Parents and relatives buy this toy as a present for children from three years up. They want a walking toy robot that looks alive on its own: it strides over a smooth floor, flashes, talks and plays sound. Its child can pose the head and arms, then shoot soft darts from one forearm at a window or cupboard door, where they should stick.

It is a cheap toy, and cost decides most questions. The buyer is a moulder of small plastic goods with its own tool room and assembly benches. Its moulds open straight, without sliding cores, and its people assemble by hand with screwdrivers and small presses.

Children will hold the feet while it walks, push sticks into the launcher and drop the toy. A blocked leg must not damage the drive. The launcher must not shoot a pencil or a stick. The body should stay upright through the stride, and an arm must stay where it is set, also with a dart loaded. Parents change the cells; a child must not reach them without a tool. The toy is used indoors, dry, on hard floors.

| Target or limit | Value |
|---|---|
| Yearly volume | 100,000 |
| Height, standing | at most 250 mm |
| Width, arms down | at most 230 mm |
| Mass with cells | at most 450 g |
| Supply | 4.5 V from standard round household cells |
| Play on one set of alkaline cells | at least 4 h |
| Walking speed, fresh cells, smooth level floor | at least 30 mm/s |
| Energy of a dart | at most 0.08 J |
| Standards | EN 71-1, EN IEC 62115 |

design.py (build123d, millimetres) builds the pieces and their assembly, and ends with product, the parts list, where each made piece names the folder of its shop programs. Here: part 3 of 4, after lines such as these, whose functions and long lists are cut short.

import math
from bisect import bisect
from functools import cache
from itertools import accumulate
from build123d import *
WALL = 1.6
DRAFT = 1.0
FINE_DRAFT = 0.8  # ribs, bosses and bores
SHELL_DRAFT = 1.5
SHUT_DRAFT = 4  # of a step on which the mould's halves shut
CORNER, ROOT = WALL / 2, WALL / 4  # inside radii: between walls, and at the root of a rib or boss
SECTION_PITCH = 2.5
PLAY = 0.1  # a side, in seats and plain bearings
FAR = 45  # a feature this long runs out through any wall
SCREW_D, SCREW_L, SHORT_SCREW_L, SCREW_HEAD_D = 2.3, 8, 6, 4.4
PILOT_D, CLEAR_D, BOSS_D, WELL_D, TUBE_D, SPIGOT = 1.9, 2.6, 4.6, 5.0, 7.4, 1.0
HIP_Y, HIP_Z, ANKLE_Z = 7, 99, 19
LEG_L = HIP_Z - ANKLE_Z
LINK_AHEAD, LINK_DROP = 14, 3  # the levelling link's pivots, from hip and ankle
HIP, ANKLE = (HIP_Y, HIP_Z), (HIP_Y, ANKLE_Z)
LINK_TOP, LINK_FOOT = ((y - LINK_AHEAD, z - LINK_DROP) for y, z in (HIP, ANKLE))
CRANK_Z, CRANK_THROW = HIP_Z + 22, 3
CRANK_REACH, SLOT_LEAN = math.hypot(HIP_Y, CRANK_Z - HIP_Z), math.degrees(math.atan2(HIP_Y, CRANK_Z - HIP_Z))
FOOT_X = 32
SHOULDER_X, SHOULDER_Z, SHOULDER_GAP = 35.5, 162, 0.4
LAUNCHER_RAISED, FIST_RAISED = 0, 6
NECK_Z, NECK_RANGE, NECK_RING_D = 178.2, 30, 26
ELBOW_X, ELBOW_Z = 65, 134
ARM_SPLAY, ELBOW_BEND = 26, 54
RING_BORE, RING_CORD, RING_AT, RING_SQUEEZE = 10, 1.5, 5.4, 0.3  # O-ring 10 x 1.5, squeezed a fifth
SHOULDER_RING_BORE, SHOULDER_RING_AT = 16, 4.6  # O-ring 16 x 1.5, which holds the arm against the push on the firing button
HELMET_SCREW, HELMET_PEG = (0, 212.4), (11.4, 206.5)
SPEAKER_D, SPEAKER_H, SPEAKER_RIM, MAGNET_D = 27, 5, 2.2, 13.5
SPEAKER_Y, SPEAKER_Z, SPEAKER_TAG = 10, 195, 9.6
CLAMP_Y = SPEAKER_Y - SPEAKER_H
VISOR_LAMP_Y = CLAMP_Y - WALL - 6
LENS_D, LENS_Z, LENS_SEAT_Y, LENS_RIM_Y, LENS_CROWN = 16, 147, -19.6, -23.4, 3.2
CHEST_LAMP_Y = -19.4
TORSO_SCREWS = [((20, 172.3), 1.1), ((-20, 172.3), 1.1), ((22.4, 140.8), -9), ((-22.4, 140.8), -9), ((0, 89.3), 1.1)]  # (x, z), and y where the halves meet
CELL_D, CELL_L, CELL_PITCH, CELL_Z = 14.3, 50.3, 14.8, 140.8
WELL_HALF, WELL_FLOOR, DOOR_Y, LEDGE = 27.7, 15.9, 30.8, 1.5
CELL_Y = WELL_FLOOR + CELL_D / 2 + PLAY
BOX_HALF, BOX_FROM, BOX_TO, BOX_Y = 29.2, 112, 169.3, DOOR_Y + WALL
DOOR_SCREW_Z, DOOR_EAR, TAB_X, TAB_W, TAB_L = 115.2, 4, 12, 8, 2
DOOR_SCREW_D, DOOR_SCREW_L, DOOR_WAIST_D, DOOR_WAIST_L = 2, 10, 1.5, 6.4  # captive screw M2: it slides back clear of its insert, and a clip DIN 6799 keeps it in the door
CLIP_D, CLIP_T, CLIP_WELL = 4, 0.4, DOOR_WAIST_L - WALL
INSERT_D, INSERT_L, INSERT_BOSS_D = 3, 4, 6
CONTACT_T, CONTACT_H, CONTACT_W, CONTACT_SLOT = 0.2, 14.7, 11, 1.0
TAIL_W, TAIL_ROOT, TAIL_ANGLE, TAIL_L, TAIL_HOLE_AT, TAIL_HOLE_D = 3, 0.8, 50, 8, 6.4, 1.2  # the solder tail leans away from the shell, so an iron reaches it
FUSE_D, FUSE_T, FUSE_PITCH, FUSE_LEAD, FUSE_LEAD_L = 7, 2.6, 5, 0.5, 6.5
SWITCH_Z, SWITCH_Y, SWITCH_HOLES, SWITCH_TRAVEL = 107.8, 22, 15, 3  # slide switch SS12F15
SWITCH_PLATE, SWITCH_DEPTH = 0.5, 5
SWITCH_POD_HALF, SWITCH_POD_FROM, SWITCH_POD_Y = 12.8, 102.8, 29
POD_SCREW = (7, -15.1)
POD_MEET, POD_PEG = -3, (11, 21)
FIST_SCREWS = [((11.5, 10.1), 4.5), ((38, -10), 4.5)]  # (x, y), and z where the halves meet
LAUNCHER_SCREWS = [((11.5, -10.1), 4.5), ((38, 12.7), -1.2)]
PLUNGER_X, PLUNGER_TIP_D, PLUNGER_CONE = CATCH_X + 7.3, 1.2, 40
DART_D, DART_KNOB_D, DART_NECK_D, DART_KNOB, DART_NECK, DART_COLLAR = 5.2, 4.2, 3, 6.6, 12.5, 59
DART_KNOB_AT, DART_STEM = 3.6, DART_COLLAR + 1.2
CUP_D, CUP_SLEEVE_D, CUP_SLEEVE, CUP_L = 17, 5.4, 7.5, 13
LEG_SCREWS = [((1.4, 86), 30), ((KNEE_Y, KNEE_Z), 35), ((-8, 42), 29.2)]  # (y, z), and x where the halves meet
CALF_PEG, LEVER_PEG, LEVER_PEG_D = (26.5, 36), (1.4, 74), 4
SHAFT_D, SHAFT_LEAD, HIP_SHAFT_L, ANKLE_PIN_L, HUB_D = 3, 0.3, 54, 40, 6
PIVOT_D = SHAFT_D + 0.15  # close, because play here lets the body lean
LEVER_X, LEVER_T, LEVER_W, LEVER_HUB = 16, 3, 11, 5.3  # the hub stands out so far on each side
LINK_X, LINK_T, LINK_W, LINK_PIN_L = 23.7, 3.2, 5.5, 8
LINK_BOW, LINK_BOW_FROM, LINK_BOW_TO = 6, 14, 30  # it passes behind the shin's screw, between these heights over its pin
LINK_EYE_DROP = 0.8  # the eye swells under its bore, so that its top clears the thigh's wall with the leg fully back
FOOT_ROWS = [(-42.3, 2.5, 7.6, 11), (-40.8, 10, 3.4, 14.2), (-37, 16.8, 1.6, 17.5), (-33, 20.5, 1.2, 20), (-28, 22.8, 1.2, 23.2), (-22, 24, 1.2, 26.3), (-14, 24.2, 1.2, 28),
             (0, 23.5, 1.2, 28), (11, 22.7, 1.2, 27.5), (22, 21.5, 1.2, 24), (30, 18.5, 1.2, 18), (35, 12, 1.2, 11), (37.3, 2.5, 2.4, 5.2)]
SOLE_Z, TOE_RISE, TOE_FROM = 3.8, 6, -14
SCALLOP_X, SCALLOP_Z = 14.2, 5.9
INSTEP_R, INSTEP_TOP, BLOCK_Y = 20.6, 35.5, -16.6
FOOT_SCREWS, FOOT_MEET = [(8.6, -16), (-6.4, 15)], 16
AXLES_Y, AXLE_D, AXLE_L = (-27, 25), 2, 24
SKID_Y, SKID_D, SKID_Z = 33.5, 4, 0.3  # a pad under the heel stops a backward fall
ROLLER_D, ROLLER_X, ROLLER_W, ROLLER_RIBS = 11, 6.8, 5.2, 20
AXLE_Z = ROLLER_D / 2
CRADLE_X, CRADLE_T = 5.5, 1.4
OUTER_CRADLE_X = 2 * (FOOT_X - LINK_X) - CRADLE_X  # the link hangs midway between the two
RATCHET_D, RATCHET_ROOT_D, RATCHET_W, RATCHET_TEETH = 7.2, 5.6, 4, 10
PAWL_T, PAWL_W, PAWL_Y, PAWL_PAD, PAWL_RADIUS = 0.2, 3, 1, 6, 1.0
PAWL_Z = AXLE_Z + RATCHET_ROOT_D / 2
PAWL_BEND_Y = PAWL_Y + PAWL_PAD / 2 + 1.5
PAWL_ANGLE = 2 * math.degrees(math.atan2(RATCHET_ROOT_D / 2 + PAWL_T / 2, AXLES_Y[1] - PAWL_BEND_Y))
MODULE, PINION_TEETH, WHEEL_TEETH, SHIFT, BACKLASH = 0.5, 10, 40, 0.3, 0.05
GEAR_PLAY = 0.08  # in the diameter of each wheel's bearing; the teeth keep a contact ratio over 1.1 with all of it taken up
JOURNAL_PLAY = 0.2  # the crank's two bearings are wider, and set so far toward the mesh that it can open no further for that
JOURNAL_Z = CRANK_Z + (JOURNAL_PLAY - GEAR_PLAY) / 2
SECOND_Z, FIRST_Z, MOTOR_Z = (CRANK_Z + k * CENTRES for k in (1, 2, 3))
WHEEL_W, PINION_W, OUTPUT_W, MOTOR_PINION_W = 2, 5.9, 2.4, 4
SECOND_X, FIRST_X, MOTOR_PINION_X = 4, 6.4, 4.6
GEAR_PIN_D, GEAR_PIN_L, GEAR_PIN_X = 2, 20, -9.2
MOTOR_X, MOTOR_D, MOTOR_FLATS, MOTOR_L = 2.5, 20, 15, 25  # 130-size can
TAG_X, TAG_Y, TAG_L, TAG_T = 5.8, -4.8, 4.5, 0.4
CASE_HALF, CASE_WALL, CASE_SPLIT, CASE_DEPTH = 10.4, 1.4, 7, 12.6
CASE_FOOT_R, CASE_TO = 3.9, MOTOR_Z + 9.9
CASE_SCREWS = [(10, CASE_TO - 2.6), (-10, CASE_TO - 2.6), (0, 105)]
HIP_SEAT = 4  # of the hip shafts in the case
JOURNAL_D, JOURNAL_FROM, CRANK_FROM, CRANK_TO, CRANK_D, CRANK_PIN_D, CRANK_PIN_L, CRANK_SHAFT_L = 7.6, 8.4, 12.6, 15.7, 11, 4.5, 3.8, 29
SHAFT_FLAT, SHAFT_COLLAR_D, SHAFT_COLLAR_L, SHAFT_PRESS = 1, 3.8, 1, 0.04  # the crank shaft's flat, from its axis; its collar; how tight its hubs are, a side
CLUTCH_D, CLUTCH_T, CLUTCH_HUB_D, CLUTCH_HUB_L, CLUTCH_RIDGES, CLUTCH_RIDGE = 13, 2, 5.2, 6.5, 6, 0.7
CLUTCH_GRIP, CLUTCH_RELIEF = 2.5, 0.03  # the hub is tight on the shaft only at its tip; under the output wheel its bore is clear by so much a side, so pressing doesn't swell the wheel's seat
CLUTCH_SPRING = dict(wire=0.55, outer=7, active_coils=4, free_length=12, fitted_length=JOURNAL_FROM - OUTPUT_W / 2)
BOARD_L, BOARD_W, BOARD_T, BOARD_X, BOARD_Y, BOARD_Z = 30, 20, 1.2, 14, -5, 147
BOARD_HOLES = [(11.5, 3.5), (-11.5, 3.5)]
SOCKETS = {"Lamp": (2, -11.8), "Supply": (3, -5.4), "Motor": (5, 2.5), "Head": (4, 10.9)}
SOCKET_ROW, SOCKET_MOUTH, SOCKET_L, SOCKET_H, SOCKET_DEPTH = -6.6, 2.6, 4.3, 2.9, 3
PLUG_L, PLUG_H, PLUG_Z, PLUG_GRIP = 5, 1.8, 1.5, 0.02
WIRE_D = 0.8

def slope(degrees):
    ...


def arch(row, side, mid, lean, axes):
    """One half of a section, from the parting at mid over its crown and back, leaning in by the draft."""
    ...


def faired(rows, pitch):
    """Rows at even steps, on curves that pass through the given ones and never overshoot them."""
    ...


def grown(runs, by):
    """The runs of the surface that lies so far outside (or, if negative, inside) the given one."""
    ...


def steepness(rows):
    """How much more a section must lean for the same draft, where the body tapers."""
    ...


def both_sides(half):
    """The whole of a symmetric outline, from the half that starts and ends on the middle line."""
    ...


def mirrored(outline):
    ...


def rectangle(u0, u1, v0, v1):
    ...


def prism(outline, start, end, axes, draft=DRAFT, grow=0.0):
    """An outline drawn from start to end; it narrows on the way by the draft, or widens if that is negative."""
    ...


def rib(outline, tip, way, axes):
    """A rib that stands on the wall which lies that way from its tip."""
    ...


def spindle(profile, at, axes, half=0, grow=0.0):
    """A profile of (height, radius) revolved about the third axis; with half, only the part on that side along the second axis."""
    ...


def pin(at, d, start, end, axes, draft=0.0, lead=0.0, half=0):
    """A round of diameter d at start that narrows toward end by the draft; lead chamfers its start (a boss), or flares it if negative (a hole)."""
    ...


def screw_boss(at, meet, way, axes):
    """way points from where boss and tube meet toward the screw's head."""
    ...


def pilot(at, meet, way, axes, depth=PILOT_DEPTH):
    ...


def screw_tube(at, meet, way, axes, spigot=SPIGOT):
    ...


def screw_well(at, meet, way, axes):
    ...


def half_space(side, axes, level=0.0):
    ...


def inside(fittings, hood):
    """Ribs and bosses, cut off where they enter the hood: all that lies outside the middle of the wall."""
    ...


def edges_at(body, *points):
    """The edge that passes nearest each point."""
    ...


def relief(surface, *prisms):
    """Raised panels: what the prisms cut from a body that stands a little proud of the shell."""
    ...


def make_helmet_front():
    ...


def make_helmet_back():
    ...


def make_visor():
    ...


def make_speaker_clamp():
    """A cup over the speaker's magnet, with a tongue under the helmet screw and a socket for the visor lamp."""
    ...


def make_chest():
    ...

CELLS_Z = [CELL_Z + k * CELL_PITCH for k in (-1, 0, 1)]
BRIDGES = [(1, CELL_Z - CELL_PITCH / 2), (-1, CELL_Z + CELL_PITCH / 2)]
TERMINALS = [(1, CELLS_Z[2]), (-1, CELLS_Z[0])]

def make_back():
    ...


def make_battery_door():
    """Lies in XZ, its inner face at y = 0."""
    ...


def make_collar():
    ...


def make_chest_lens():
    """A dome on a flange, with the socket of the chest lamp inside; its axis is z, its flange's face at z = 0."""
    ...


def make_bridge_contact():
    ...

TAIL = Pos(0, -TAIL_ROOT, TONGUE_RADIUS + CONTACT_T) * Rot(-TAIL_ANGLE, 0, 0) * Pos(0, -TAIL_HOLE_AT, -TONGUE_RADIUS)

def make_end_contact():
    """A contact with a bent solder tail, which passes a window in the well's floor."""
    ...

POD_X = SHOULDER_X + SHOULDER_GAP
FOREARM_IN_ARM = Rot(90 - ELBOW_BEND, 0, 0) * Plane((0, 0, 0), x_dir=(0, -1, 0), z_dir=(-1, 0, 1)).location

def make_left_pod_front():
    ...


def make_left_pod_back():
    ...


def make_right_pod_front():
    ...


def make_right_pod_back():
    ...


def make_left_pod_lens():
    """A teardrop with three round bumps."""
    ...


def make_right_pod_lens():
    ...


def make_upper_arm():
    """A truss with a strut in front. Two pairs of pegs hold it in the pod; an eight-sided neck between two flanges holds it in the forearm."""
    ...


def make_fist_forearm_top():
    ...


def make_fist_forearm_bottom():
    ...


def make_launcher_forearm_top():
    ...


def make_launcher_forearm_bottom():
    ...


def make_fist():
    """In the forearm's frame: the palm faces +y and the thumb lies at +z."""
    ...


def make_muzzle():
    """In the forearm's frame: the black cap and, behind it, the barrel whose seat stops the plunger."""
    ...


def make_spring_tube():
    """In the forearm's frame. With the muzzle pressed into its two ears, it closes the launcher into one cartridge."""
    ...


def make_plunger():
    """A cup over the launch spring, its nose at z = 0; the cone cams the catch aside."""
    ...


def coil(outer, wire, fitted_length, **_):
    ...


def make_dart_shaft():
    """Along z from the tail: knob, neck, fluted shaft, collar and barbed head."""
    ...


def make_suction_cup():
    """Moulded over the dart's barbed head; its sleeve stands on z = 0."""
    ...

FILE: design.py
def make_leg_lever():
    """The hip is its origin, x points back and y up, and both faces are alike. The crank pin runs in its slot; the thigh's tube and peg key it."""
    crank, tube, tail = (Vector(at) - Vector(HIP) for at in ((0, CRANK_Z), LEG_SCREWS[0][0], LEVER_PEG))
    waist, slot, half = Vector(-4.5, 0), CRANK_PIN_D + 2 * PLAY, LEVER_T / 2
    with BuildPart() as lever:
        with BuildSketch():
            for start, end, width in ((waist, crank, LEVER_W), (waist, tube, LEVER_W), (tube, tail, LEVER_PEG_D + 4.4), (Vector(), crank, HUB_D + 2)):
                SlotCenterPoint((start + end) / 2, end, width)
            with Locations(crank):
                SlotCenterToCenter(2 * CRANK_THROW, LEVER_W, rotation=90 + SLOT_LEAN)
                SlotCenterToCenter(2 * CRANK_THROW + 0.6, slot, rotation=90 + SLOT_LEAN, mode=Mode.SUBTRACT)
            with Locations(tube):
                Circle(TUBE_D / 2 + 2.4)
                Circle(TUBE_D / 2 + 0.25, mode=Mode.SUBTRACT)
            with Locations(tail):
                Circle(LEVER_PEG_D / 2 + PLAY / 2, mode=Mode.SUBTRACT)
        extrude(amount=half, both=True)
        chamfer([edge for face in lever.faces().filter_by(Plane.XY) for edge in face.inner_wires().sort_by(Axis.Y)[-1].edges()], 0.4)
        for way in (1, -1):
            add(pin((0, 0), HUB_D - 0.2, way * (half + LEVER_HUB), way * half, "xyz", -FINE_DRAFT, 0.2))
            add(pin((0, 0), PIVOT_D, way * (half + LEVER_HUB), 0, "xyz", lead=-0.5), mode=Mode.SUBTRACT)
    return lever.part


def make_levelling_link():
    """A flat bar: its eye is the origin, x points back and y up. Its cross pin lies in the foot's cradles."""
    foot, half = (0, -LEG_L), LINK_T / 2
    line = [Vector(0, 0), Vector(LINK_BOW, LINK_BOW_TO - LEG_L), Vector(LINK_BOW, LINK_BOW_FROM - LEG_L), Vector(foot)]
    shoulder, end = (OUTER_CRADLE_X - CRADLE_X - CRADLE_T) / 2 - 2.5 * PLAY, LINK_PIN_L / 2
    with BuildPart() as link:
        with BuildSketch():
            for start, stop in zip(line, line[1:]):
                SlotCenterPoint((start + stop) / 2, stop, LINK_W)
            with Locations((0, -LINK_EYE_DROP)):
                Circle(HUB_D / 2 + 0.2)
        extrude(amount=half, both=True)
        for way in (1, -1):
            steps = [(half, 0), (half, 2.3), (shoulder, 2.2), (shoulder, SHAFT_D / 2), (end - 0.3, SHAFT_D / 2), (end, SHAFT_D / 2 - 0.3), (end, 0)]
            add(spindle([(way * h, r) for h, r in steps], foot, "xyz"))
            add(pin((0, 0), PIVOT_D, way * half, 0, "xyz", lead=-0.7), mode=Mode.SUBTRACT)
    return link.part


# ================================================================ Feet
# A foot's origin is on the floor under its middle; both feet are the same.
def sole_seam(y):
    """The seam is level under the heel and sweeps up to the toe."""
    return SOLE_Z + TOE_RISE * (max(TOE_FROM - y, 0) / (TOE_FROM - FOOT_ROWS[0][0])) ** 2


def past_sole_seam(side, lift=0.0):
    """All that lies above (1) or below (-1) the seam."""
    toe = [(y, sole_seam(y) + lift) for y in range(-44, TOE_FROM + 1, 2)]
    return prism([(-70, toe[0][1]), toe[0], toe[1:-1], toe[-1], (70, SOLE_Z + lift), (70, side * 70), (-70, side * 70)], -60, 60, "yzx", 0)


def foot(side, grow=0.0, past=0.3):
    """The upper (1) or the sole (-1), run on past the seam."""
    run = [(y, -half, half, bottom, top, 4, 2.4) for y, half, bottom, top in FOOT_ROWS]
    rows = faired(grown([run], grow)[0] if grow else run, SECTION_PITCH)
    arches = [arch(row, side, sole_seam(row[0]) - side * past, slope(SHELL_DRAFT) * steep, "yxz") for row, steep in zip(rows, steepness(rows))]
    return Solid.make_loft([Wire([edge, Edge.make_line(edge @ 1, edge @ 0)]) for edge in arches])


def scallops(grow=0.0):
    """Room for the leg's ankle caps, its floor blended into its wall."""
    outline = [(SCALLOP_X, -3.5), (17, -7), (32, -11), (32, 42), (SCALLOP_X, 42)]
    rooms = [prism(shape, SCALLOP_Z - grow, 40, "xyz", -DRAFT, grow + 0.2) for shape in (outline, mirrored(outline))]
    return [room.fillet(CORNER + grow, room.edges().group_by(Axis.Z)[0]) for room in rooms]


def instep(grow=0.0):
    """A barrel about the ankle, over which the front of the shin slides."""
    crown = [(12.2, INSTEP_R - 5), (10, INSTEP_R - 2), (6, INSTEP_R - 0.4)]
    profile = [(13.9, 0), (13.2, 14), [*crown, (0, INSTEP_R), *mirrored(crown[::-1])], (-13.2, 14), (-13.9, 0)]
    sector = [(-20, 21 + 3 * grow), (-1.6, 21 + 3 * grow), (-2.4, INSTEP_TOP), (-20, INSTEP_TOP)]
    return spindle(profile, ANKLE, "yzx", grow=grow) & prism(sector, -20, 20, "yzx", 0, grow)


@cache
def foot_hood(side):
    room = foot(side, -WALL / 2, 0.5)
    return past_sole_seam(side).cut(room.cut(*scallops(WALL / 2))).cut(instep(-WALL / 2)) if side > 0 else past_sole_seam(side).cut(room)


def ankle_slots(grow=0.0):
    """Behind the leg's caps; they narrow upward both ways, as the blades that form them must."""
    r, flare = SHAFT_D / 2 + PLAY + grow, (ANKLE_Z - 2) * slope(SHUT_DRAFT)
    slot = [(HIP_Y - r - flare, 2), (HIP_Y + r + flare, 2), (HIP_Y + r, ANKLE_Z), [(HIP_Y + r * math.cos(k * math.pi / 6), ANKLE_Z + r * math.sin(k * math.pi / 6)) for k in range(1, 6)], (HIP_Y - r, ANKLE_Z)]
    left = prism(slot, SCALLOP_X - WALL - 0.6, SCALLOP_X + 2, "yzx", 0).split(Plane((SCALLOP_X + grow, HIP_Y, ANKLE_Z), z_dir=(1, 0, slope(SHUT_DRAFT))), Keep.BOTTOM)
    return [left, left.mirror(Plane.YZ)]


def cradle(x, at, bore, half, side, gap=PLAY / 2):
    """A rib that reaches so far along the foot on each side of its half-round notch."""
    y, z = at
    return rib(rectangle(x - CRADLE_T / 2, x + CRADLE_T / 2, y - half, y + half), z + side * gap, side, "xyz").cut(pin(at, bore, x - 3, x + 3, "yzx"))

def cradles(side):
    """In sole and upper together, the bearings of both axles and, on either side of the foot, of the link's pin."""
    axles = [cradle(way * CRADLE_X, (y, AXLE_Z), AXLE_D + 2 * PLAY, 2.8, side) for way in (1, -1) for y in AXLES_Y]
    return axles + [cradle(way * x, LINK_FOOT, PIVOT_D, 3.7 if side > 0 else 2.9, side) for way in (1, -1) for x in (CRADLE_X, OUTER_CRADLE_X)]


def block_core(grow=0.0):
    """The hollow under the block on the instep."""
    return prism(rectangle(-5.7, 5.7, BLOCK_Y - 1.2, BLOCK_Y + 1.2), 22, 29.3 + grow, "xyz", 3, grow)


def make_foot_upper():
    band = [(0, -27.5), [(9, -26.8), (16, -24)], (20.5, -19.5), (22.3, -19), (27, -14), (27, -7), (19.5, -13), (15, -16), [(8, -19.4)], (0, -20.4)]
    tab = [(-6.2, -33.5), (6.2, -33.5), (7.8, -26.5), (-7.8, -26.5)]
    bumper = [(17.5, -31), (27, -36), (27, -17), (21, -22.5)]
    with BuildPart() as upper:
        add(foot(1))
        add(relief(foot(1, 0.5, 0.45), prism(both_sides(band), 3.3, 35, "xyz"), *(prism(shape, 3.4, 35, "xyz", 2) for shape in (bumper, mirrored(bumper)))))
        add(relief(foot(1, 0.9), prism(tab, 12, 35, "xyz", 2)))
        with BuildSketch(Plane.XY.offset(25)):
            with Locations((0, BLOCK_Y)):
                RectangleRounded(15.4, 6.4, 2)
        extrude(amount=6, taper=8)
        add(instep())
        add(scallops(), mode=Mode.SUBTRACT)
        add(foot(1, -WALL, 1).cut(*scallops(WALL)), mode=Mode.SUBTRACT)
        add(instep(-WALL), mode=Mode.SUBTRACT)
        add(block_core(), mode=Mode.SUBTRACT)
        add(past_sole_seam(-1), mode=Mode.SUBTRACT)
        # Bearings, screw bosses and a window for the link on either side
        add(inside([*cradles(1), *(screw_boss(at, FOOT_MEET, -1, "xyz") for at in FOOT_SCREWS)], foot_hood(1)))
        add([*ankle_slots(), *(pilot(at, FOOT_MEET, -1, "xyz") for at in FOOT_SCREWS)], mode=Mode.SUBTRACT)
        add([prism(rectangle(way * (FOOT_X - LINK_X - LINK_T / 2 - 0.25), way * (FOOT_X - LINK_X + LINK_T / 2 + 0.25), LINK_FOOT[0], LINK_FOOT[0] + 11), 24, INSTEP_TOP + 1, "xyz", 0) for way in (1, -1)], mode=Mode.SUBTRACT)
        # Roots of the screw bosses and of the axles' cradles
        roots = [(x - math.copysign(BOSS_D / 2, x), y) for x, y in FOOT_SCREWS] + [(way * CRADLE_X + face * CRADLE_T * 0.7, y) for y in AXLES_Y for way in (1, -1) for face in (1, -1)]
        ceiling = foot(1, -WALL, 1)
        fillet(edges_at(upper, *(ceiling.find_intersection_points(Axis((x, y, FAR), (0, 0, -1)))[0][0] for x, y in roots)), ROOT)
    return upper.part


def make_sole():
    """Only its toe shows."""
    pin_cradles = [cradle(way * OUTER_CRADLE_X, ANKLE, PIVOT_D, 3.5, -1, 0) for way in (1, -1)]
    with BuildPart() as sole:
        add(foot(-1))
        add(pin((0, SKID_Y), SKID_D, SKID_Z, 2, "xyz", -20))
        add(foot(-1, -WALL, 2), mode=Mode.SUBTRACT)
        add(past_sole_seam(1), mode=Mode.SUBTRACT)
        # Bearings, screw tubes, and the post of the pawl strip
        post = pin((0, PAWL_Y), BOSS_D, PAWL_Z, -5, "xyz", -FINE_DRAFT)
        guides = [rib(rectangle(way * (PAWL_PAD / 2 + PLAY), way * 5, PAWL_Y - 1.5, PAWL_Y + 1.5), PAWL_Z + 1, -1, "xyz") for way in (1, -1)]
        add(inside([*cradles(-1), *pin_cradles, post, *guides, *(screw_tube(at, FOOT_MEET, -1, "xyz") for at in FOOT_SCREWS)], foot_hood(-1)))
        add([pilot((0, PAWL_Y), PAWL_Z, 1, "xyz", 8), *(screw_well(at, FOOT_MEET, -1, "xyz") for at in FOOT_SCREWS)], mode=Mode.SUBTRACT)
        # Windows for rollers, ratchets and the rear tongue
        with BuildSketch():
            with Locations(*((way * (ROLLER_X + ROLLER_W / 2 + 0.1), y) for way in (1, -1) for y in AXLES_Y)):
                Rectangle(ROLLER_W + 0.7, ROLLER_D - 0.2)
            with Locations((0, AXLES_Y[0])):
                Rectangle(RATCHET_W + 1, RATCHET_D)
            with Locations((0, AXLES_Y[1] - 2)):
                Rectangle(RATCHET_W + 1, RATCHET_D + 4)
        extrude(amount=AXLE_Z - 1, mode=Mode.SUBTRACT)
    return sole.part


def make_roller():
    """A ribbed soft roller, pressed on the axle's knurl."""
    with BuildPart() as roller:
        with BuildSketch():
            Circle(ROLLER_D / 2)
            with PolarLocations(ROLLER_D / 2 + 0.1, ROLLER_RIBS, 180 / ROLLER_RIBS):
                Circle(0.45, mode=Mode.SUBTRACT)
            Circle(AXLE_D / 2 - 0.15, mode=Mode.SUBTRACT)
        extrude(amount=ROLLER_W)
        with BuildSketch(Plane.XY, Plane.XY.offset(ROLLER_W - 1.4)):
            Circle(ROLLER_D / 2 - 1.7)
            Circle(AXLE_D / 2 + 1.3, mode=Mode.SUBTRACT)
        extrude(amount=1.4, mode=Mode.SUBTRACT)
    return roller.part


def make_ratchet():
    """Its axis is z; one steep flank lies on +y and faces +x."""
    pitch, hub = 2 * math.pi / RATCHET_TEETH, CRADLE_X - CRADLE_T / 2 - 0.4
    teeth = [(-d / 2 * math.sin(a), d / 2 * math.cos(a)) for k in range(RATCHET_TEETH) for d, a in ((RATCHET_ROOT_D, k * pitch), (RATCHET_D, k * pitch), (RATCHET_D, (k + 0.15) * pitch))]
    with BuildPart() as ratchet:
        with BuildSketch():
            Polygon(*teeth, align=None)
        extrude(amount=RATCHET_W / 2, both=True)
        Cylinder(2, 2 * hub)
        Cylinder(AXLE_D / 2 - 0.04, 2 * hub, mode=Mode.SUBTRACT)
    return ratchet.part


PAWL_BEND_FROM = PAWL_BEND_Y - PAWL_Y - (PAWL_RADIUS + PAWL_T / 2) * slope(PAWL_ANGLE / 2)
PAWL_FRONT = PAWL_Y - AXLES_Y[0] - 0.15  # from the screw to the front tip
PAWL_REAR = AXLES_Y[1] - PAWL_BEND_Y - 0.35  # from the bend to the rear tip


def make_pawl_strip():
    """One spring strip with two tongues: the flat one lies on the front ratchet, the bent one under the rear ratchet. The screw is its origin."""
    radius, start = PAWL_RADIUS + PAWL_T / 2, PAWL_BEND_FROM
    with BuildPart() as strip:
        with BuildSketch():
            RectangleRounded(PAWL_PAD, PAWL_PAD, 0.5)
            with Locations((0, start)):
                Rectangle(PAWL_W, PAWL_FRONT + start, align=(Align.CENTER, Align.MAX))
            Circle(CLEAR_D / 2, mode=Mode.SUBTRACT)
        extrude(amount=PAWL_T)
        with BuildSketch(Plane.YZ):
            with BuildLine():
                bend = JernArc((start, PAWL_T / 2), (1, 0), radius, -PAWL_ANGLE)
                Line(bend @ 1, bend @ 1 + (bend % 1) * PAWL_REAR)
            trace(line_width=PAWL_T)
        extrude(amount=PAWL_W / 2, both=True)
    return strip.part


def shaft(d, length):
    """Along z, about its middle, with a lead at each end; its knurls are rolled."""
    with BuildPart() as rod:
        Cylinder(d / 2, length)
        chamfer(rod.edges().filter_by(GeomType.CIRCLE), SHAFT_LEAD)
    return rod.part


def make_roller_axle():
    return shaft(AXLE_D, AXLE_L)


def make_hip_shaft():
    return shaft(SHAFT_D, HIP_SHAFT_L)


COLLAR_FROM = OUTPUT_W / 2 + CLUTCH_T


def past_the_flat(level):
    return half_space(1, "xzy", level)


def make_crank_shaft():
    """One flat, on +y, keys the clutch disc and clocks both cranks; the collar places the disc and takes its spring's thrust."""
    with BuildPart() as rod:
        add(shaft(SHAFT_D, CRANK_SHAFT_L))
        add(pin((0, 0), SHAFT_COLLAR_D, COLLAR_FROM, COLLAR_FROM + SHAFT_COLLAR_L, "xyz"))
        add(past_the_flat(SHAFT_FLAT), mode=Mode.SUBTRACT)
    return rod.part


def keyed_bore(mouth, end, press=SHAFT_PRESS):
    """A seat for the crank shaft, tight by so much a side, with a round lead-in."""
    d, way = SHAFT_D - 2 * press, math.copysign(1, end - mouth)
    lead = spindle([(mouth, 0), (mouth, d / 2 + 0.3), (mouth + way * 0.9, d / 2 - 0.6), (mouth + way * 0.9, 0)], (0, 0), "xyz")
    return pin((0, 0), d, mouth, end, "xyz").cut(past_the_flat(SHAFT_FLAT - press / 2)).fuse(lead)


# ================================================================ Gearbox
def teeth(count, shift, turn=0.0):
    """The outline of an involute gear, with a tooth on +x unless it is turned."""
    pitch, pressure = MODULE * count / 2, math.radians(20)
    base, tip, root = pitch * math.cos(pressure), pitch + MODULE * (1 + shift), pitch - MODULE * (1.25 - shift)
    involute = lambda r: math.tan(a := math.acos(min(base / r, 1))) - a
    half = lambda r: (MODULE * (math.pi / 2 + 2 * shift * math.tan(pressure)) - BACKLASH) / (2 * pitch) + involute(pitch) - involute(r)
    radii = [root + (tip - 0.03 - root) * k / 3 for k in range(4)]
    flank = lambda k, way: [Vector(r, 0).rotate(Axis.Z, turn + 360 * k / count + way * math.degrees(half(r))) for r in radii]
    edges = []
    for k in range(count):
        up, down = flank(k, -1), flank(k, 1)[::-1]
        edges += [Edge.make_spline(up), Edge.make_line(up[-1], down[0]), Edge.make_spline(down), Edge.make_line(down[-1], flank(k + 1, -1)[0])]
    return Face(Wire(edges))


def make_motor_pinion():
    with BuildPart() as pinion:
        extrude(teeth(PINION_TEETH, SHIFT, 180 / PINION_TEETH), amount=MOTOR_PINION_W)
        add(pin((0, 0), 1.95, 0, MOTOR_PINION_W, "xyz", lead=-0.2), mode=Mode.SUBTRACT)  # pressed on the motor's knurled 2 mm shaft
    return pinion.part


def make_compound_gear():
    """The wheel stands on z = 0 and the pinion hangs under it."""
    with BuildPart() as gear:
        extrude(teeth(WHEEL_TEETH, -SHIFT), amount=WHEEL_W)
        extrude(teeth(PINION_TEETH, SHIFT, 180 / PINION_TEETH), amount=-PINION_W)
        add(pin((0, 0), GEAR_PIN_D + GEAR_PLAY, -PINION_W, WHEEL_W, "xyz", lead=-0.15), mode=Mode.SUBTRACT)
    return gear.part


def clutch_ridges(face, grow=0.0):
    """Radial V ridges that point down from that face; they ride out of their grooves at about 33 mN m."""
    section = [(-CLUTCH_RIDGE / slope(35) - grow, face), (0, face - CLUTCH_RIDGE - grow * slope(35)), (CLUTCH_RIDGE / slope(35) + grow, face)]
    return [prism(section, CLUTCH_HUB_D / 2 + 0.8 - 4 * grow, CLUTCH_D / 2 - 0.4 + 4 * grow, "yzx", 0).rotate(Axis.Z, 360 * k / CLUTCH_RIDGES) for k in range(CLUTCH_RIDGES)]


def make_output_wheel():
    with BuildPart() as wheel:
        extrude(teeth(WHEEL_TEETH, -SHIFT), amount=OUTPUT_W)
        add(pin((0, 0), CLUTCH_HUB_D + GEAR_PLAY, OUTPUT_W, 0, "xyz", lead=-0.2), mode=Mode.SUBTRACT)
        add([groove.rotate(Axis.Z, SLOT_LEAN) for groove in clutch_ridges(OUTPUT_W, 0.03)], mode=Mode.SUBTRACT)
    return wheel.part


def make_clutch_disc():
    """Its face is z = 0; its hub carries the output wheel and guides the spring."""
    with BuildPart() as disc:
        with BuildSketch():
            Circle(CLUTCH_D / 2)
        extrude(amount=CLUTCH_T)
        seat, r = -OUTPUT_W - 0.5, CLUTCH_HUB_D / 2
        add(spindle([(0, 0), (0, r), (seat, r), (0.3 - CLUTCH_HUB_L, r - 0.1), (-CLUTCH_HUB_L, r - 0.3), (-CLUTCH_HUB_L, 0)], (0, 0), "xyz"))
        add(clutch_ridges(0))
        add(keyed_bore(CLUTCH_T, -CLUTCH_HUB_L), mode=Mode.SUBTRACT)
        add(keyed_bore(CLUTCH_T, CLUTCH_GRIP - CLUTCH_HUB_L, -CLUTCH_RELIEF), mode=Mode.SUBTRACT)
    return disc.part


def make_clutch_spring():
    return coil(**CLUTCH_SPRING)


def make_crank():
    """Along z from the gearbox's middle; its hub is the journal of the crank shaft. Its pin, on +x, is a quarter turn from the flat, so two cranks fit only half a turn apart."""
    r, tip = JOURNAL_D / 2, CRANK_TO + CRANK_PIN_L
    with BuildPart() as crank:
        with BuildSketch(Plane.XZ):
            Polygon((0, CRANK_TO), (CRANK_D / 2, CRANK_TO), (CRANK_D / 2, CRANK_FROM), (r, CRANK_FROM), (r - 0.04, JOURNAL_FROM + 0.2), (r - 0.24, JOURNAL_FROM), (0, JOURNAL_FROM), align=None)
        revolve(axis=Axis.Z)
        add(keyed_bore(JOURNAL_FROM, CRANK_SHAFT_L / 2), mode=Mode.SUBTRACT)
        r = CRANK_PIN_D / 2
        add(spindle([(CRANK_TO, 0), (CRANK_TO, r + 0.2), (CRANK_TO + 0.3, r), (tip - 0.5, r - 0.03), (tip, r - 0.5), (tip, 0)], (CRANK_THROW, 0), "xyz"))
        add(pin((CRANK_THROW, 0), 1.6, tip, CRANK_TO + 0.5, "xyz", FINE_DRAFT), mode=Mode.SUBTRACT)
    return crank.part


def case_outline(inset=0.0):
    """In (y, z): round the motor and the three wheels, and down to the shafts of links and hips."""
    with BuildSketch() as outline:
        y, top, r, lean = CASE_DEPTH - inset, CASE_TO - inset, CASE_FOOT_R - inset, math.degrees(math.atan2(LINK_DROP, LINK_AHEAD))
        front, under_link, under_hip, back = (Vector(0, -r).rotate(Axis.Z, angle) + Vector(centre) for angle, centre in ((-76, LINK_TOP), (lean, LINK_TOP), (lean, HIP), (64, HIP)))
        with BuildLine():
            FilletPolyline(back, (y, back.Y + (y - back.X) * slope(64)), (y, top), (-y, top), (-y, front.Y + (y + front.X) * slope(76)), front, radius=2.6 - inset)
            RadiusArc(front, under_link, -r)
            Line(under_link, under_hip)
            RadiusArc(under_hip, back, -r)
        make_face()
    return outline.sketch


def motor_outline(grow=0.0):
    with BuildSketch() as outline:
        Circle(MOTOR_D / 2 + grow)
        Rectangle(2 * MOTOR_D, MOTOR_FLATS + 2 * grow, mode=Mode.INTERSECT)
    return outline.sketch


def case_plane(x):
    return Plane.YZ.offset(x)


GEAR_PINS = [(0, SECOND_Z), (0, FIRST_Z)]
HIP_SHAFTS = [HIP, LINK_TOP]
CASE_INSIDE = CASE_HALF - CASE_WALL


def make_gear_case():
    """The deep half, in place: it takes motor, gears and the shafts of hips and links."""
    end = MOTOR_X - MOTOR_L
    with BuildPart() as case:
        extrude(case_plane(CASE_SPLIT) * case_outline(), amount=CASE_SPLIT + CASE_HALF, dir=(-1, 0, 0), taper=FINE_DRAFT)
        extrude(case_plane(-CASE_HALF) * Pos(0, MOTOR_Z) * motor_outline(1.65), amount=-CASE_HALF - end + CASE_WALL, dir=(-1, 0, 0), taper=FINE_DRAFT)
        add(pin((0, CRANK_Z), CRANK_D, 3 * PLAY - CRANK_FROM, -CASE_HALF, "yzx"))
        extrude(case_plane(CASE_SPLIT) * case_outline(CASE_WALL), amount=CASE_SPLIT + CASE_INSIDE, dir=(-1, 0, 0), taper=FINE_DRAFT, mode=Mode.SUBTRACT)
        fillet(case.edges().filter_by_position(Axis.X, -CASE_INSIDE - PLAY, -CASE_INSIDE + PLAY), CASE_WALL / 2)
        stand = lambda at, d, top: pin(at, d, top, -CASE_INSIDE, "yzx", -FINE_DRAFT)
        add([stand(GEAR_PINS[0], 4.4, SECOND_X - PINION_W - 2 * PLAY), stand(GEAR_PINS[1], 4.4, FIRST_X - PINION_W - 2 * PLAY), *(stand(at, 5.8, CASE_SPLIT) for at in HIP_SHAFTS), *(stand(at, 4.2, CASE_SPLIT) for at in CASE_SCREWS)])
        extrude(case_plane(CASE_SPLIT) * Pos(0, MOTOR_Z) * motor_outline(0.45), amount=CASE_SPLIT - end, dir=(-1, 0, 0), taper=FINE_DRAFT, mode=Mode.SUBTRACT)
        # Ribs along the motor's flats, and their ties
        flat, front = MOTOR_FLATS / 2, FIRST_X - PINION_W - 2 * PLAY
        add([prism(rectangle(-0.8, 0.8, MOTOR_Z + way * (flat - 0.02), MOTOR_Z + way * (flat + 1.3)), end, front, "yzx", 0.55) for way in (1, -1)])
        # A crush ridge on each rib takes up its draft, and so holds the pinion in mesh
        add([prism([(0, MOTOR_Z + way * (flat - 0.04)), (0.5, MOTOR_Z + way * (flat + 0.45)), (-0.5, MOTOR_Z + way * (flat + 0.45))], end, front, "yzx", 0) for way in (1, -1)])
        ties = [rectangle(-0.55, 0.55, FIRST_Z + 1.5, MOTOR_Z - flat - 0.8), rectangle(-0.55, 0.55, MOTOR_Z + flat + 0.8, CASE_TO - 1)]
        add([prism(tie, front, -CASE_INSIDE, "yzx", -FINE_DRAFT) for tie in ties])
        seat = SHAFT_D / 2 - 0.025
        bore = [(-CASE_HALF, 0), (-CASE_HALF, seat + 0.3), (0.3 - CASE_HALF, seat), (HIP_SEAT - CASE_HALF, seat + 0.035), (HIP_SEAT - CASE_HALF, seat + 0.1), (CASE_SPLIT, seat + 0.28), (CASE_SPLIT, 0)]
        add([*(pin(at, GEAR_PIN_D + 0.02, GEAR_PIN_X, 1, "yzx", -FINE_DRAFT) for at in GEAR_PINS), *(spindle(bore, at, "yzx") for at in HIP_SHAFTS),
             *(pilot(at, CASE_SPLIT, 1, "yzx", 9) for at in CASE_SCREWS), pin((0, JOURNAL_Z), JOURNAL_D + JOURNAL_PLAY, -CRANK_FROM, -CASE_INSIDE, "yzx")], mode=Mode.SUBTRACT)
        # Windows for the motor's end bell and tags
        with BuildSketch(case_plane(end)):
            with Locations((0, MOTOR_Z)):
                Circle(5.15)
                with Locations((0, -4.6)):
                    Rectangle(14, 3.4)
        extrude(amount=-CASE_WALL, mode=Mode.SUBTRACT)
        # Roots of the crank's bearing, the motor's cup and the posts; the corner that the motor stands in stays square
        cup = [(-CASE_HALF, 0, MOTOR_Z - flat - CASE_WALL), *((-CASE_HALF, way * (MOTOR_D / 2 + CASE_WALL), MOTOR_Z) for way in (1, -1))]
        fillet(edges_at(case, (-CASE_HALF, CRANK_D / 2, CRANK_Z), *cup, *((-CASE_INSIDE, y + BOSS_D / 2, z) for y, z in (*GEAR_PINS, CASE_SCREWS[-1]))), ROOT)
    return case.part


BOARD_POSTS = [(BOARD_Y - v, BOARD_Z + u) for u, v in BOARD_HOLES]


def make_gear_case_lid():
    with BuildPart() as lid:
        extrude(case_plane(CASE_SPLIT) * case_outline(), amount=CASE_HALF - CASE_SPLIT, dir=(1, 0, 0), taper=FINE_DRAFT)
        extrude(case_plane(CASE_SPLIT) * case_outline(CASE_WALL), amount=CASE_INSIDE - CASE_SPLIT, dir=(1, 0, 0), mode=Mode.SUBTRACT)
        hang = lambda at, d, tip: pin(at, d, tip, CASE_INSIDE, "yzx", -FINE_DRAFT)
        add([*(hang(at, 5.8, CASE_SPLIT) for at in HIP_SHAFTS), *(hang(at, 4.4, CASE_SPLIT) for at in CASE_SCREWS), hang(GEAR_PINS[1], 4.4, FIRST_X + WHEEL_W + 2 * PLAY),
             hang((0, SECOND_Z - 3.2), 2, SECOND_X + WHEEL_W + 2 * PLAY), *(hang((way * 5.5, MOTOR_Z + 3.6), 3, MOTOR_X + PLAY) for way in (1, -1))])
        add([pin((0, CRANK_Z), CRANK_D, CRANK_FROM - 3 * PLAY, CASE_HALF, "yzx"), *(pin(at, 4.4, GEAR_PIN_X + GEAR_PIN_L + 1.2, CASE_HALF, "yzx") for at in GEAR_PINS),
             *(pin(at, BOSS_D, BOARD_X, CASE_HALF, "yzx", -DRAFT) for at in BOARD_POSTS)])
        # A rib through each post of the board takes the push of the plugs
        add([prism(rectangle(0.4 - CASE_DEPTH, CASE_DEPTH - 1, z - 0.7, z + 0.7), BOARD_X, CASE_HALF, "yzx", -DRAFT) for _, z in BOARD_POSTS])
        add(pin((0, MOTOR_Z), 5.4, BOARD_X, CASE_HALF, "yzx", -DRAFT))
        add([*(pin(at, GEAR_PIN_D + 0.05, CASE_SPLIT, GEAR_PIN_X + GEAR_PIN_L + PLAY, "yzx") for at in GEAR_PINS), *(pin(at, SHAFT_D + PLAY, CASE_SPLIT, CASE_HALF, "yzx", lead=-0.3) for at in HIP_SHAFTS),
             *(pin(at, CLEAR_D - 0.1, CASE_SPLIT, CASE_HALF, "yzx") for at in CASE_SCREWS), *(pilot(at, BOARD_X, 1, "yzx", BOARD_X - CASE_INSIDE) for at in BOARD_POSTS),
             pin((0, JOURNAL_Z), JOURNAL_D + JOURNAL_PLAY, CASE_INSIDE, CRANK_FROM, "yzx"), pin((0, MOTOR_Z), 3, CASE_INSIDE, BOARD_X, "yzx")], mode=Mode.SUBTRACT)
    return lid.part


def make_board():
    with BuildPart() as board:
        with BuildSketch():
            Rectangle(BOARD_L, BOARD_W)
            with Locations(*BOARD_HOLES):
                Circle(1.35, mode=Mode.SUBTRACT)
        extrude(amount=BOARD_T)
    return board.part


# ================================================================ Bought parts
def turned(*profile):
    with BuildPart() as part:
        with BuildSketch(Plane.XZ):
            Polygon(*profile, align=None)
        revolve(axis=Axis.Z)
    return part.part


def make_screw(length=SCREW_L):
    with BuildPart() as screw:
        add(turned((0, -length), (0.25, -length), (SCREW_D / 2, 1.84 - length), (SCREW_D / 2, 0), (SCREW_HEAD_D / 2, 0), (SCREW_HEAD_D / 2, 1.1), (1.45, 1.9), (0, 1.9)))
        with BuildSketch(Plane.XY.offset(1.9)):
            Rectangle(2.3, 0.6)
            Rectangle(0.6, 2.3)
        extrude(amount=-1, mode=Mode.SUBTRACT)
    return screw.part


def make_short_screw():
    return make_screw(SHORT_SCREW_L)


def make_door_screw():
    """Its thread lies beyond a waist, on which the clip rides."""
    r, waist = DOOR_SCREW_D / 2, DOOR_WAIST_D / 2
    with BuildPart() as screw:
        add(turned((0, -DOOR_SCREW_L), (r - 0.25, -DOOR_SCREW_L), (r, 0.25 - DOOR_SCREW_L), (r, -DOOR_WAIST_L), (waist, -DOOR_WAIST_L), (waist, 0), (2, 0), (2, 0.7), (1.2, 1.6), (0, 1.6)))
        with BuildSketch(Plane.XY.offset(1.6)):
            Rectangle(2, 0.5)
            Rectangle(0.5, 2)
        extrude(amount=-0.9, mode=Mode.SUBTRACT)
    return screw.part


def make_door_clip():
    with BuildPart() as clip:
        with BuildSketch():
            Circle(CLIP_D / 2)
            Circle(DOOR_WAIST_D / 2, mode=Mode.SUBTRACT)
            Rectangle(CLIP_D, 0.85 * DOOR_WAIST_D, align=(Align.MIN, Align.CENTER), mode=Mode.SUBTRACT)
        extrude(amount=CLIP_T)
    return clip.part


def make_door_insert():
    return turned((DOOR_SCREW_D / 2, 0), (DOOR_SCREW_D / 2, -INSERT_L), (INSERT_D / 2, -INSERT_L), (INSERT_D / 2, 0))


def make_fuse():
    """A disc on two leads; the first lies on z = 0 across the origin, and the second over it."""
    with BuildPart() as fuse:
        with Locations(Pos(FUSE_LEAD_L, 0, (FUSE_PITCH + FUSE_LEAD) / 2) * Rot(90, 0, 0)):
            Cylinder(FUSE_D / 2, FUSE_T)
        with Locations((-TAIL_W / 2, 0, 0), (-TAIL_W / 2, 0, FUSE_PITCH)):
            Box(FUSE_LEAD_L + TAIL_W / 2, FUSE_LEAD, FUSE_LEAD, align=(Align.MIN, Align.CENTER, Align.MIN))
    return fuse.part


def plug_nose(poles, length, grow=0.0):
    """From the socket's floor toward -y, with a key on top."""
    half, z0, z1 = (poles + 1) / 2, PLUG_Z - PLUG_H / 2, PLUG_Z + PLUG_H / 2
    section = [(-half, z0), (half, z0), (half, z1 - 0.5), (half - 0.5, z1 - 0.5), (half - 0.5, z1), (0.5 - half, z1), (0.5 - half, z1 - 0.5), (-half, z1 - 0.5)]
    return prism(section, SOCKET_DEPTH - SOCKET_MOUTH, SOCKET_DEPTH - SOCKET_MOUTH - length, "xzy", 0, grow)


def socket(poles):
    """It stands on the board at z = 0, its mouth toward -y."""
    with BuildPart() as housing:
        with Locations((0, -SOCKET_MOUTH, 0)):
            Box(poles + 2, SOCKET_L, SOCKET_H, align=(Align.CENTER, Align.MIN, Align.MIN))
        add(plug_nose(poles, SOCKET_DEPTH, -PLUG_GRIP), mode=Mode.SUBTRACT)
    return housing.part


def plug(poles):
    """In its socket's frame, with a flange to grip."""
    with BuildPart() as housing:
        add(plug_nose(poles, PLUG_L))
        with Locations((0, SOCKET_DEPTH - SOCKET_MOUTH - PLUG_L, PLUG_Z)):
            Box(poles + 3, 1.2, PLUG_H + 0.8, align=(Align.CENTER, Align.MIN, Align.CENTER))
    return housing.part


def make_lamp_socket():
    return socket(SOCKETS["Lamp"][0])


def make_lamp_plug():
    return plug(SOCKETS["Lamp"][0])


def make_supply_socket():
    return socket(SOCKETS["Supply"][0])


def make_supply_plug():
    return plug(SOCKETS["Supply"][0])


def make_motor_socket():
    return socket(SOCKETS["Motor"][0])


def make_motor_plug():
    return plug(SOCKETS["Motor"][0])


def make_head_socket():
    return socket(SOCKETS["Head"][0])


def make_head_plug():
    return plug(SOCKETS["Head"][0])


def dowel(d, length):
    return turned((0, 0), (0.4 * d, 0), (d / 2, 0.1 * d), (d / 2, length - 0.1 * d), (0.4 * d, length), (0, length))


def make_gear_pin():
    return dowel(GEAR_PIN_D, GEAR_PIN_L)


def make_ankle_pin():
    return dowel(SHAFT_D, ANKLE_PIN_L)


def o_ring(bore):
    with BuildPart() as ring:
        Torus((bore + RING_CORD) / 2, RING_CORD / 2)
    return ring.part


def make_friction_ring():
    return o_ring(SHOULDER_RING_BORE)


def make_neck_ring():
    return o_ring(RING_BORE)


def make_cell():
    return turned((0, 0), (6.75, 0), (CELL_D / 2, 0.5), (CELL_D / 2, 48.6), (6.75, 49.1), (2.55, 49.1), (2.55, CELL_L), (0, CELL_L))


def make_motor():
    """Can, end bell and two solder tags; the shaft points along +z from the front face."""
    with BuildPart() as motor:
        extrude(motor_outline(), amount=MOTOR_L, dir=(0, 0, -1))
        add([pin((0, 0), 6, 0, 1.6, "xyz"), pin((0, 0), 10, -MOTOR_L, -MOTOR_L - 2, "xyz")])
        with Locations((TAG_X, TAG_Y, -MOTOR_L), (-TAG_X, TAG_Y, -MOTOR_L)):
            Box(1.6, TAG_T, TAG_L, align=(Align.CENTER, Align.CENTER, Align.MAX))
        add(pin((0, 0), 2.04, 1.6, -MOTOR_L + 1, "xyz"), mode=Mode.SUBTRACT)
    return motor.part


def make_motor_shaft():
    return turned((0, -MOTOR_L + 1.1), (1, -MOTOR_L + 1.1), (1, 9.3), (0.8, 9.5), (0, 9.5))


def make_suppressor():
    """A ceramic disc capacitor whose leads lie on the motor's tags."""
    with BuildPart() as capacitor:
        with Locations((0, -4, 0)):
            Cylinder(2.2, 1.8)
        for way in (1, -1):
            add(prism([(way * 1, -3.2), (way * (TAG_X - 0.3), -0.4), (way * (TAG_X - 0.3), 0), (way * (TAG_X + 0.5), 0), (way * (TAG_X + 0.5), -0.5), (way * 1.2, -3.6)], -0.25, 0.25, "xyz", 0))
    return capacitor.part


def make_speaker():
    """Its rim's face is z = 0 and its magnet lies at -z."""
    r = SPEAKER_D / 2
    with BuildPart() as speaker:
        add(turned((0, -SPEAKER_H), (MAGNET_D / 2, -SPEAKER_H), (MAGNET_D / 2, -3), (r - 2, -SPEAKER_RIM), (r, -SPEAKER_RIM), (r, 0), (r - 1.5, 0), (r - 2, -0.6), (4, -1.6), (0, -0.9)))
        with Locations((2.4, -SPEAKER_TAG, -SPEAKER_RIM), (-2.4, -SPEAKER_TAG, -SPEAKER_RIM)):
            Box(2.4, 2, 1.2)
    return speaker.part


def make_lamp():
    with BuildPart() as lamp:
        with BuildSketch(Plane.XZ):
            with BuildLine():
                Polyline((0, 5.16), (0, 0), (1.9, 0), (1.9, 1), (1.5, 1), (1.5, 3.66))
                RadiusArc((1.5, 3.66), (0, 5.16), -1.5)
            make_face()
        revolve(axis=Axis.Z)
        with Locations((1.25, 0, 0), (-1.25, 0, 0)):
            Box(0.5, 0.5, 4, align=(Align.CENTER, Align.CENTER, Align.MAX))
    return lamp.part


def make_switch():
    """Its plate lies under z = 0, with the body and three tags below."""
    with BuildPart() as switch:
        with BuildSketch():
            Rectangle(19.6, 5.7)
            with Locations((SWITCH_HOLES / 2, 0), (-SWITCH_HOLES / 2, 0)):
                Circle(1.25, mode=Mode.SUBTRACT)
        extrude(amount=-SWITCH_PLATE)
        Box(10.4, 5.7, SWITCH_DEPTH, align=(Align.CENTER, Align.CENTER, Align.MAX))
        with Locations((0, 0, -SWITCH_DEPTH)), GridLocations(3, 1, 3, 1):
            Box(0.5, 1.4, 2.6, align=(Align.CENTER, Align.CENTER, Align.MAX))
        with Locations((0, 0, -0.5)):
            Box(5 + SWITCH_TRAVEL + 0.4, 4.1, 2.1, align=(Align.CENTER, Align.CENTER, Align.MAX), mode=Mode.SUBTRACT)
        Box(3 + SWITCH_TRAVEL, 3.1, 1, align=(Align.CENTER, Align.CENTER, Align.MAX), mode=Mode.SUBTRACT)
    return switch.part


def make_switch_slider():
    with BuildPart() as slider:
        with Locations((0, 0, -0.55)):
            Box(5, 4, 2, align=(Align.CENTER, Align.CENTER, Align.MAX))
            Box(3, 3, SWITCH_POD_Y - SWITCH_Y + 3, align=(Align.CENTER, Align.CENTER, Align.MIN))
    return slider.part


# ================================================================ Places
X, Y, Z = Vector(1, 0, 0), Vector(0, 1, 0), Vector(0, 0, 1)
HANDS = {"left": 1, "right": -1}


def aim(point, way, across=None):
    """The place at that point whose z points that way."""
    return Plane(point, x_dir=across, z_dir=way).location


def where(place, *point):
    return [round(v, 3) for v in (place * Pos(*point)).position]


def which_way(place, *way):
    return [round(v, 5) for v in (place * Pos(*way)).position - place.position]


def on_gear_axis(x, z):
    return aim((x, 0, z), X, Z)


RAISED = {1: LAUNCHER_RAISED, -1: FIST_RAISED}
POD = {way: Pos(way * POD_X, 0, SHOULDER_Z) * Rot(-RAISED[way], 0, 0) for way in (1, -1)}
ARM = {way: POD[way] * Pos(way * (ELBOW_X - POD_X), 0, ELBOW_Z - SHOULDER_Z) * Rot(0, -way * ARM_SPLAY, 0) for way in (1, -1)}
FOREARM = {1: ARM[1] * FOREARM_IN_ARM * Rot(-90, 0, 0), -1: ARM[-1] * FOREARM_IN_ARM}
LAUNCHER = FOREARM[1]
SLOT_WAY = Vector(0, -HIP_Y, CRANK_Z - HIP_Z).normalized()
AXLES = [(way * FOOT_X, y, AXLE_Z) for way in (1, -1) for y in AXLES_Y]
MOTOR = aim((MOTOR_X, 0, MOTOR_Z), X, Y)
BOARD = aim((BOARD_X, BOARD_Y, BOARD_Z), X, Z)
SOCKET = {name: BOARD * Pos(along, SOCKET_ROW, BOARD_T) for name, (_, along) in SOCKETS.items()}
END_CONTACTS = [aim((way * WELL_HALF, WELL_FLOOR, z), -way * X, way * Z) for way, z in TERMINALS]
FUSE = END_CONTACTS[0] * TAIL * Pos(0, 1, -CONTACT_T) * Rot(180, 0, 0)
SWITCH = aim((0, SWITCH_Y, SWITCH_Z), Y, X)
RINGS = [aim((way * (SHOULDER_X - SHOULDER_RING_AT), 0, SHOULDER_Z), X) for way in (1, -1)]

# The darts lie on knob and cup beside the fist: (x, y, heading)
DART_TILT = math.degrees(math.atan2((CUP_D - DART_KNOB_D) / 2, DART_STEM + CUP_L - 1.6 - DART_KNOB_AT))
DARTS = [Pos(x, y, DART_KNOB_D / 2 + 0.01) * Rot(0, 0, heading) * Rot(0, 90 - DART_TILT, 0) * Pos(0, 0, -DART_KNOB_AT) for x, y, heading in ((-140, 37, 114), (-128, 50, 93), (-122, 28, 38))]

SCREWS = {
    "torso": [aim((x, meet + WALL, z), Y) for (x, z), meet in TORSO_SCREWS],
    "case": [aim((CASE_HALF, y, z), X) for y, z in CASE_SCREWS],
    "head": [aim((HELMET_SCREW[0], CLAMP_Y + WALL, HELMET_SCREW[1]), Y)],
    **{f"{hand} pod": [POD[way] * aim((way * POD_SCREW[0], POD_MEET + WALL, POD_SCREW[1]), Y)] for hand, way in HANDS.items()},
    **{f"{hand} forearm": [FOREARM[way] * aim((x, y, meet - WALL), -Z) for (x, y), meet in (LAUNCHER_SCREWS if way > 0 else FIST_SCREWS)] for hand, way in HANDS.items()},
    **{f"{hand} leg": [aim((way * (meet - WALL), y, z), -way * X) for (y, z), meet in LEG_SCREWS] for hand, way in HANDS.items()},
    **{f"{hand} foot": [aim((way * FOOT_X + x, y, FOOT_MEET - WALL), -Z) for x, y in FOOT_SCREWS] for hand, way in HANDS.items()},
}
SHORT_SCREWS = {
    "switch": [SWITCH * aim((way * SWITCH_HOLES / 2, 0, -SWITCH_PLATE), -Z) for way in (1, -1)],
    "board": [BOARD * Pos(x, y, BOARD_T) for x, y in BOARD_HOLES],
    **{f"{hand} pawl": [Pos(way * FOOT_X, PAWL_Y, PAWL_Z + PAWL_T)] for hand, way in HANDS.items()},
}


def screws(*groups):
    """The names of the screws in these groups."""
    named = [(f"{name}-{k}", group) for name, table in (("Screw", SCREWS), ("Short screw", SHORT_SCREWS)) for k, group in enumerate((g for g in table for _ in table[g]), 1)]
    return [name for name, group in named if group in groups]


def copies(name, *numbers):
    return [f"{name}-{k}" for k in numbers]


def each(*names):
    return [f"{name}-1" for name in names]


def put(names, way, travel=30):
    return {"put": [names] if isinstance(names, str) else names, "from": list(way), "travel": travel}


def group(name, first, *steps):
    return {"group": name, "steps": [{"put": [first] if isinstance(first, str) else first}, *steps]}


def leg_steps(hand, way):
    """Axles, sole, foot and leg are built aside, each into the next."""
    k, title, steps = (3 - way) // 2, hand.title(), []
    for n in (2 * k - 1, 2 * k):
        steps.append(group(f"axle {n}", f"Roller axle-{n}", put(f"Ratchet-{n}", X, 20), put(f"Roller-{2 * n - 1}", X, 10), put(f"Roller-{2 * n}", -X, 10)))
    return [
        *steps,
        group(f"{hand} sole", f"Sole-{k}", put(f"@axle {2 * k - 1}", Z), put(f"Pawl strip-{k}", Z), put(screws(f"{hand} pawl"), Z), put(f"@axle {2 * k}", Z)),
        group(f"{hand} foot", f"Foot upper-{k}", {"put": [f"Levelling link-{k}"], "path": [[0, 0, -LINK_BOW_FROM], [0, LINK_BOW - 0.5, LINK_BOW_FROM - LEG_L - 8]]},
              put(f"@{hand} sole", -Z), put(screws(f"{hand} foot"), -Z), put(f"Ankle pin-{k}", way * X, 50)),
        group(f"{hand} inner", f"{title} leg inner-1", put(f"Leg lever-{k}", way * X)),
        group(f"{hand} leg", f"@{hand} foot", put(f"@{hand} inner", -way * X, 50), put(f"{title} leg outer-1", way * X, 40), put(screws(f"{hand} leg"), -way * X)),
    ]


def arm_steps(hand, way, kind, *contents):
    """The forearm closes on what it holds and on the upper arm; the pod then closes on the upper arm."""
    k, title, up, back = (3 - way) // 2, hand.title(), Vector(which_way(FOREARM[way], 0, 0, 1)), Vector(which_way(POD[way], 0, 1, 0))
    return [
        group(f"{hand} pod", f"{title} pod front-1", put(f"{title} pod lens-1", -back, 20)),
        group(f"{hand} arm", f"{kind} forearm bottom-1", put(f"Upper arm-{k}", up, 40), *(put(name, up, 40) for name in contents), put(f"{kind} forearm top-1", up, 40), put(screws(f"{hand} forearm"), -up),
              put(f"@{hand} pod", -back, 50), put(f"{title} pod back-1", back, 50), put(screws(f"{hand} pod"), back, 40), put(f"Friction ring-{k}", -way * X, 8)),
    ]


def pole(name, k):
    """Where the lead of that pole leaves its plug, and a point straight out from it."""
    poles, _ = SOCKETS[name]
    return [where(SOCKET[name], k - (poles + 1) / 2, SOCKET_DEPTH - SOCKET_MOUTH - PLUG_L - out, PLUG_Z) for out in (0, 1.2)]


def lead(colour, *points, head=0):
    """A wire through these points, of which the last so many are in the head."""
    spots = [Vector(p) for p in points]
    ways = [(b - a).normalized() for a, b in zip(spots, spots[1:])]
    headings = [(a + b).normalized() for a, b in zip(ways[:1] + ways, ways + ways[-1:])]
    return {"d": WIRE_D, "finish": f"{colour} plastic", "through": [["head" if k >= len(points) - head else "torso", list(p), [round(v, 3) for v in heading]] for k, (p, heading) in enumerate(zip(points, headings))]}


def to_the_neck(k, x, y):
    """From that pole of the head's plug, over the gearbox and up the hollow neck."""
    start, out = pole("Head", k)
    turn = 13.2 - k
    return [start, out, (17, turn, out[2] + 2.6), (16, turn - 0.6, 166.4), (12.4, turn - 3, CASE_TO + 1), (7, y + 2, CASE_TO + 1.1), (x + 2, y + 0.3, CASE_TO + 1.5), (x, y, 173), (x, y, 179)]


def service_loop(k, inset):
    """Slack of a supply lead, from the back's clip to that pole of the plug. It lets the back lie open beside the chest, and folds into the bay under the shoulder."""
    z, low = 151 - inset, 146.4 + inset
    fold = [(5, CASE_DEPTH + 0.85, z), (13, CASE_DEPTH + 0.85, z), (22, 10.5, z), (27.4, 4, z), (27.6, -6, z), (24, -12.4, z - 0.8), (20.4, -6, low + 1), (20.4, 3, low), (19.8, 8, low - 0.6)]
    start, out = pole("Supply", k)
    return [*fold, (17.6, 10, (low + out[2]) / 2 - 0.4), out, start]


if __name__ == "__main__":
    screw, short_screw, friction_ring, lamp, cell = make_screw(), make_short_screw(), make_friction_ring(), make_lamp(), make_cell()
    bridge_contact, end_contact, upper_arm, dart_shaft, suction_cup = make_bridge_contact(), make_end_contact(), make_upper_arm(), make_dart_shaft(), make_suction_cup()
    compound_gear, gear_pin, crank, hip_shaft, leg_lever, levelling_link = make_compound_gear(), make_gear_pin(), make_crank(), make_hip_shaft(), make_leg_lever(), make_levelling_link()
    foot_upper, sole, ankle_pin, pawl_strip, roller_axle, ratchet, roller = make_foot_upper(), make_sole(), make_ankle_pin(), make_pawl_strip(), make_roller_axle(), make_ratchet(), make_roller()

    assembly = Compound(children=[
        Location() * make_chest(),  # Chest-1
        Location() * make_back(),  # Back-1
        Location() * make_collar(),  # Collar-1
        aim((0, LENS_SEAT_Y, LENS_Z), -Y, X) * make_chest_lens(),  # Chest lens-1
        aim((0, CHEST_LAMP_Y, LENS_Z), -Y, Z) * lamp,  # Lamp-1
        Pos(0, DOOR_Y, 0) * make_battery_door(),  # Battery door-1
        aim((0, BOX_Y, DOOR_SCREW_Z), Y) * make_door_screw(),  # Door screw-1
        aim((0, DOOR_Y - CLIP_T, DOOR_SCREW_Z), Y, Z) * make_door_clip(),  # Door clip-1
        aim((0, DOOR_Y - CLIP_WELL, DOOR_SCREW_Z), Y) * make_door_insert(),  # Door insert-1
        *[aim((-way * CELL_L / 2, CELL_Y, z), way * X) * cell for way, z in zip((1, -1, 1), CELLS_Z)],  # Cell
        *[aim((way * WELL_HALF, WELL_FLOOR, z), -way * X, way * Z) * bridge_contact for way, z in BRIDGES],  # Bridge contact
        *[place * end_contact for place in END_CONTACTS],  # End contact
        FUSE * make_fuse(),  # Fuse-1
        SWITCH * make_switch(),  # Switch-1
        SWITCH * Pos(-SWITCH_TRAVEL / 2, 0, 0) * make_switch_slider(),  # Switch slider-1
        *[place * friction_ring for place in RINGS],  # Friction ring
        Pos(0, 0, NECK_Z - RING_AT) * make_neck_ring(),  # Neck ring-1
        Location() * make_helmet_front(),  # Helmet front-1
        Location() * make_helmet_back(),  # Helmet back-1
        Location() * make_visor(),  # Visor-1
        aim((0, SPEAKER_Y, SPEAKER_Z), Y, -X) * make_speaker(),  # Speaker-1
        aim((0, CLAMP_Y, SPEAKER_Z), -Y, X) * make_speaker_clamp(),  # Speaker clamp-1
        aim((0, VISOR_LAMP_Y, SPEAKER_Z), -Y, X) * lamp,  # Lamp-2
        POD[1] * make_left_pod_front(),  # Left pod front-1
        POD[1] * make_left_pod_back(),  # Left pod back-1
        POD[1] * make_left_pod_lens(),  # Left pod lens-1
        POD[-1] * make_right_pod_front(),  # Right pod front-1
        POD[-1] * make_right_pod_back(),  # Right pod back-1
        POD[-1] * make_right_pod_lens(),  # Right pod lens-1
        *[ARM[way] * upper_arm for way in (1, -1)],  # Upper arm
        FOREARM[-1] * make_fist_forearm_top(),  # Fist forearm top-1
        FOREARM[-1] * make_fist_forearm_bottom(),  # Fist forearm bottom-1
        FOREARM[-1] * make_fist(),  # Fist-1
        LAUNCHER * make_launcher_forearm_top(),  # Launcher forearm top-1
        LAUNCHER * make_launcher_forearm_bottom(),  # Launcher forearm bottom-1
        LAUNCHER * make_muzzle(),  # Muzzle-1
        LAUNCHER * make_spring_tube(),  # Spring tube-1
        LAUNCHER * aim((PLUNGER_X, 0, 0), X) * make_plunger(),  # Plunger-1
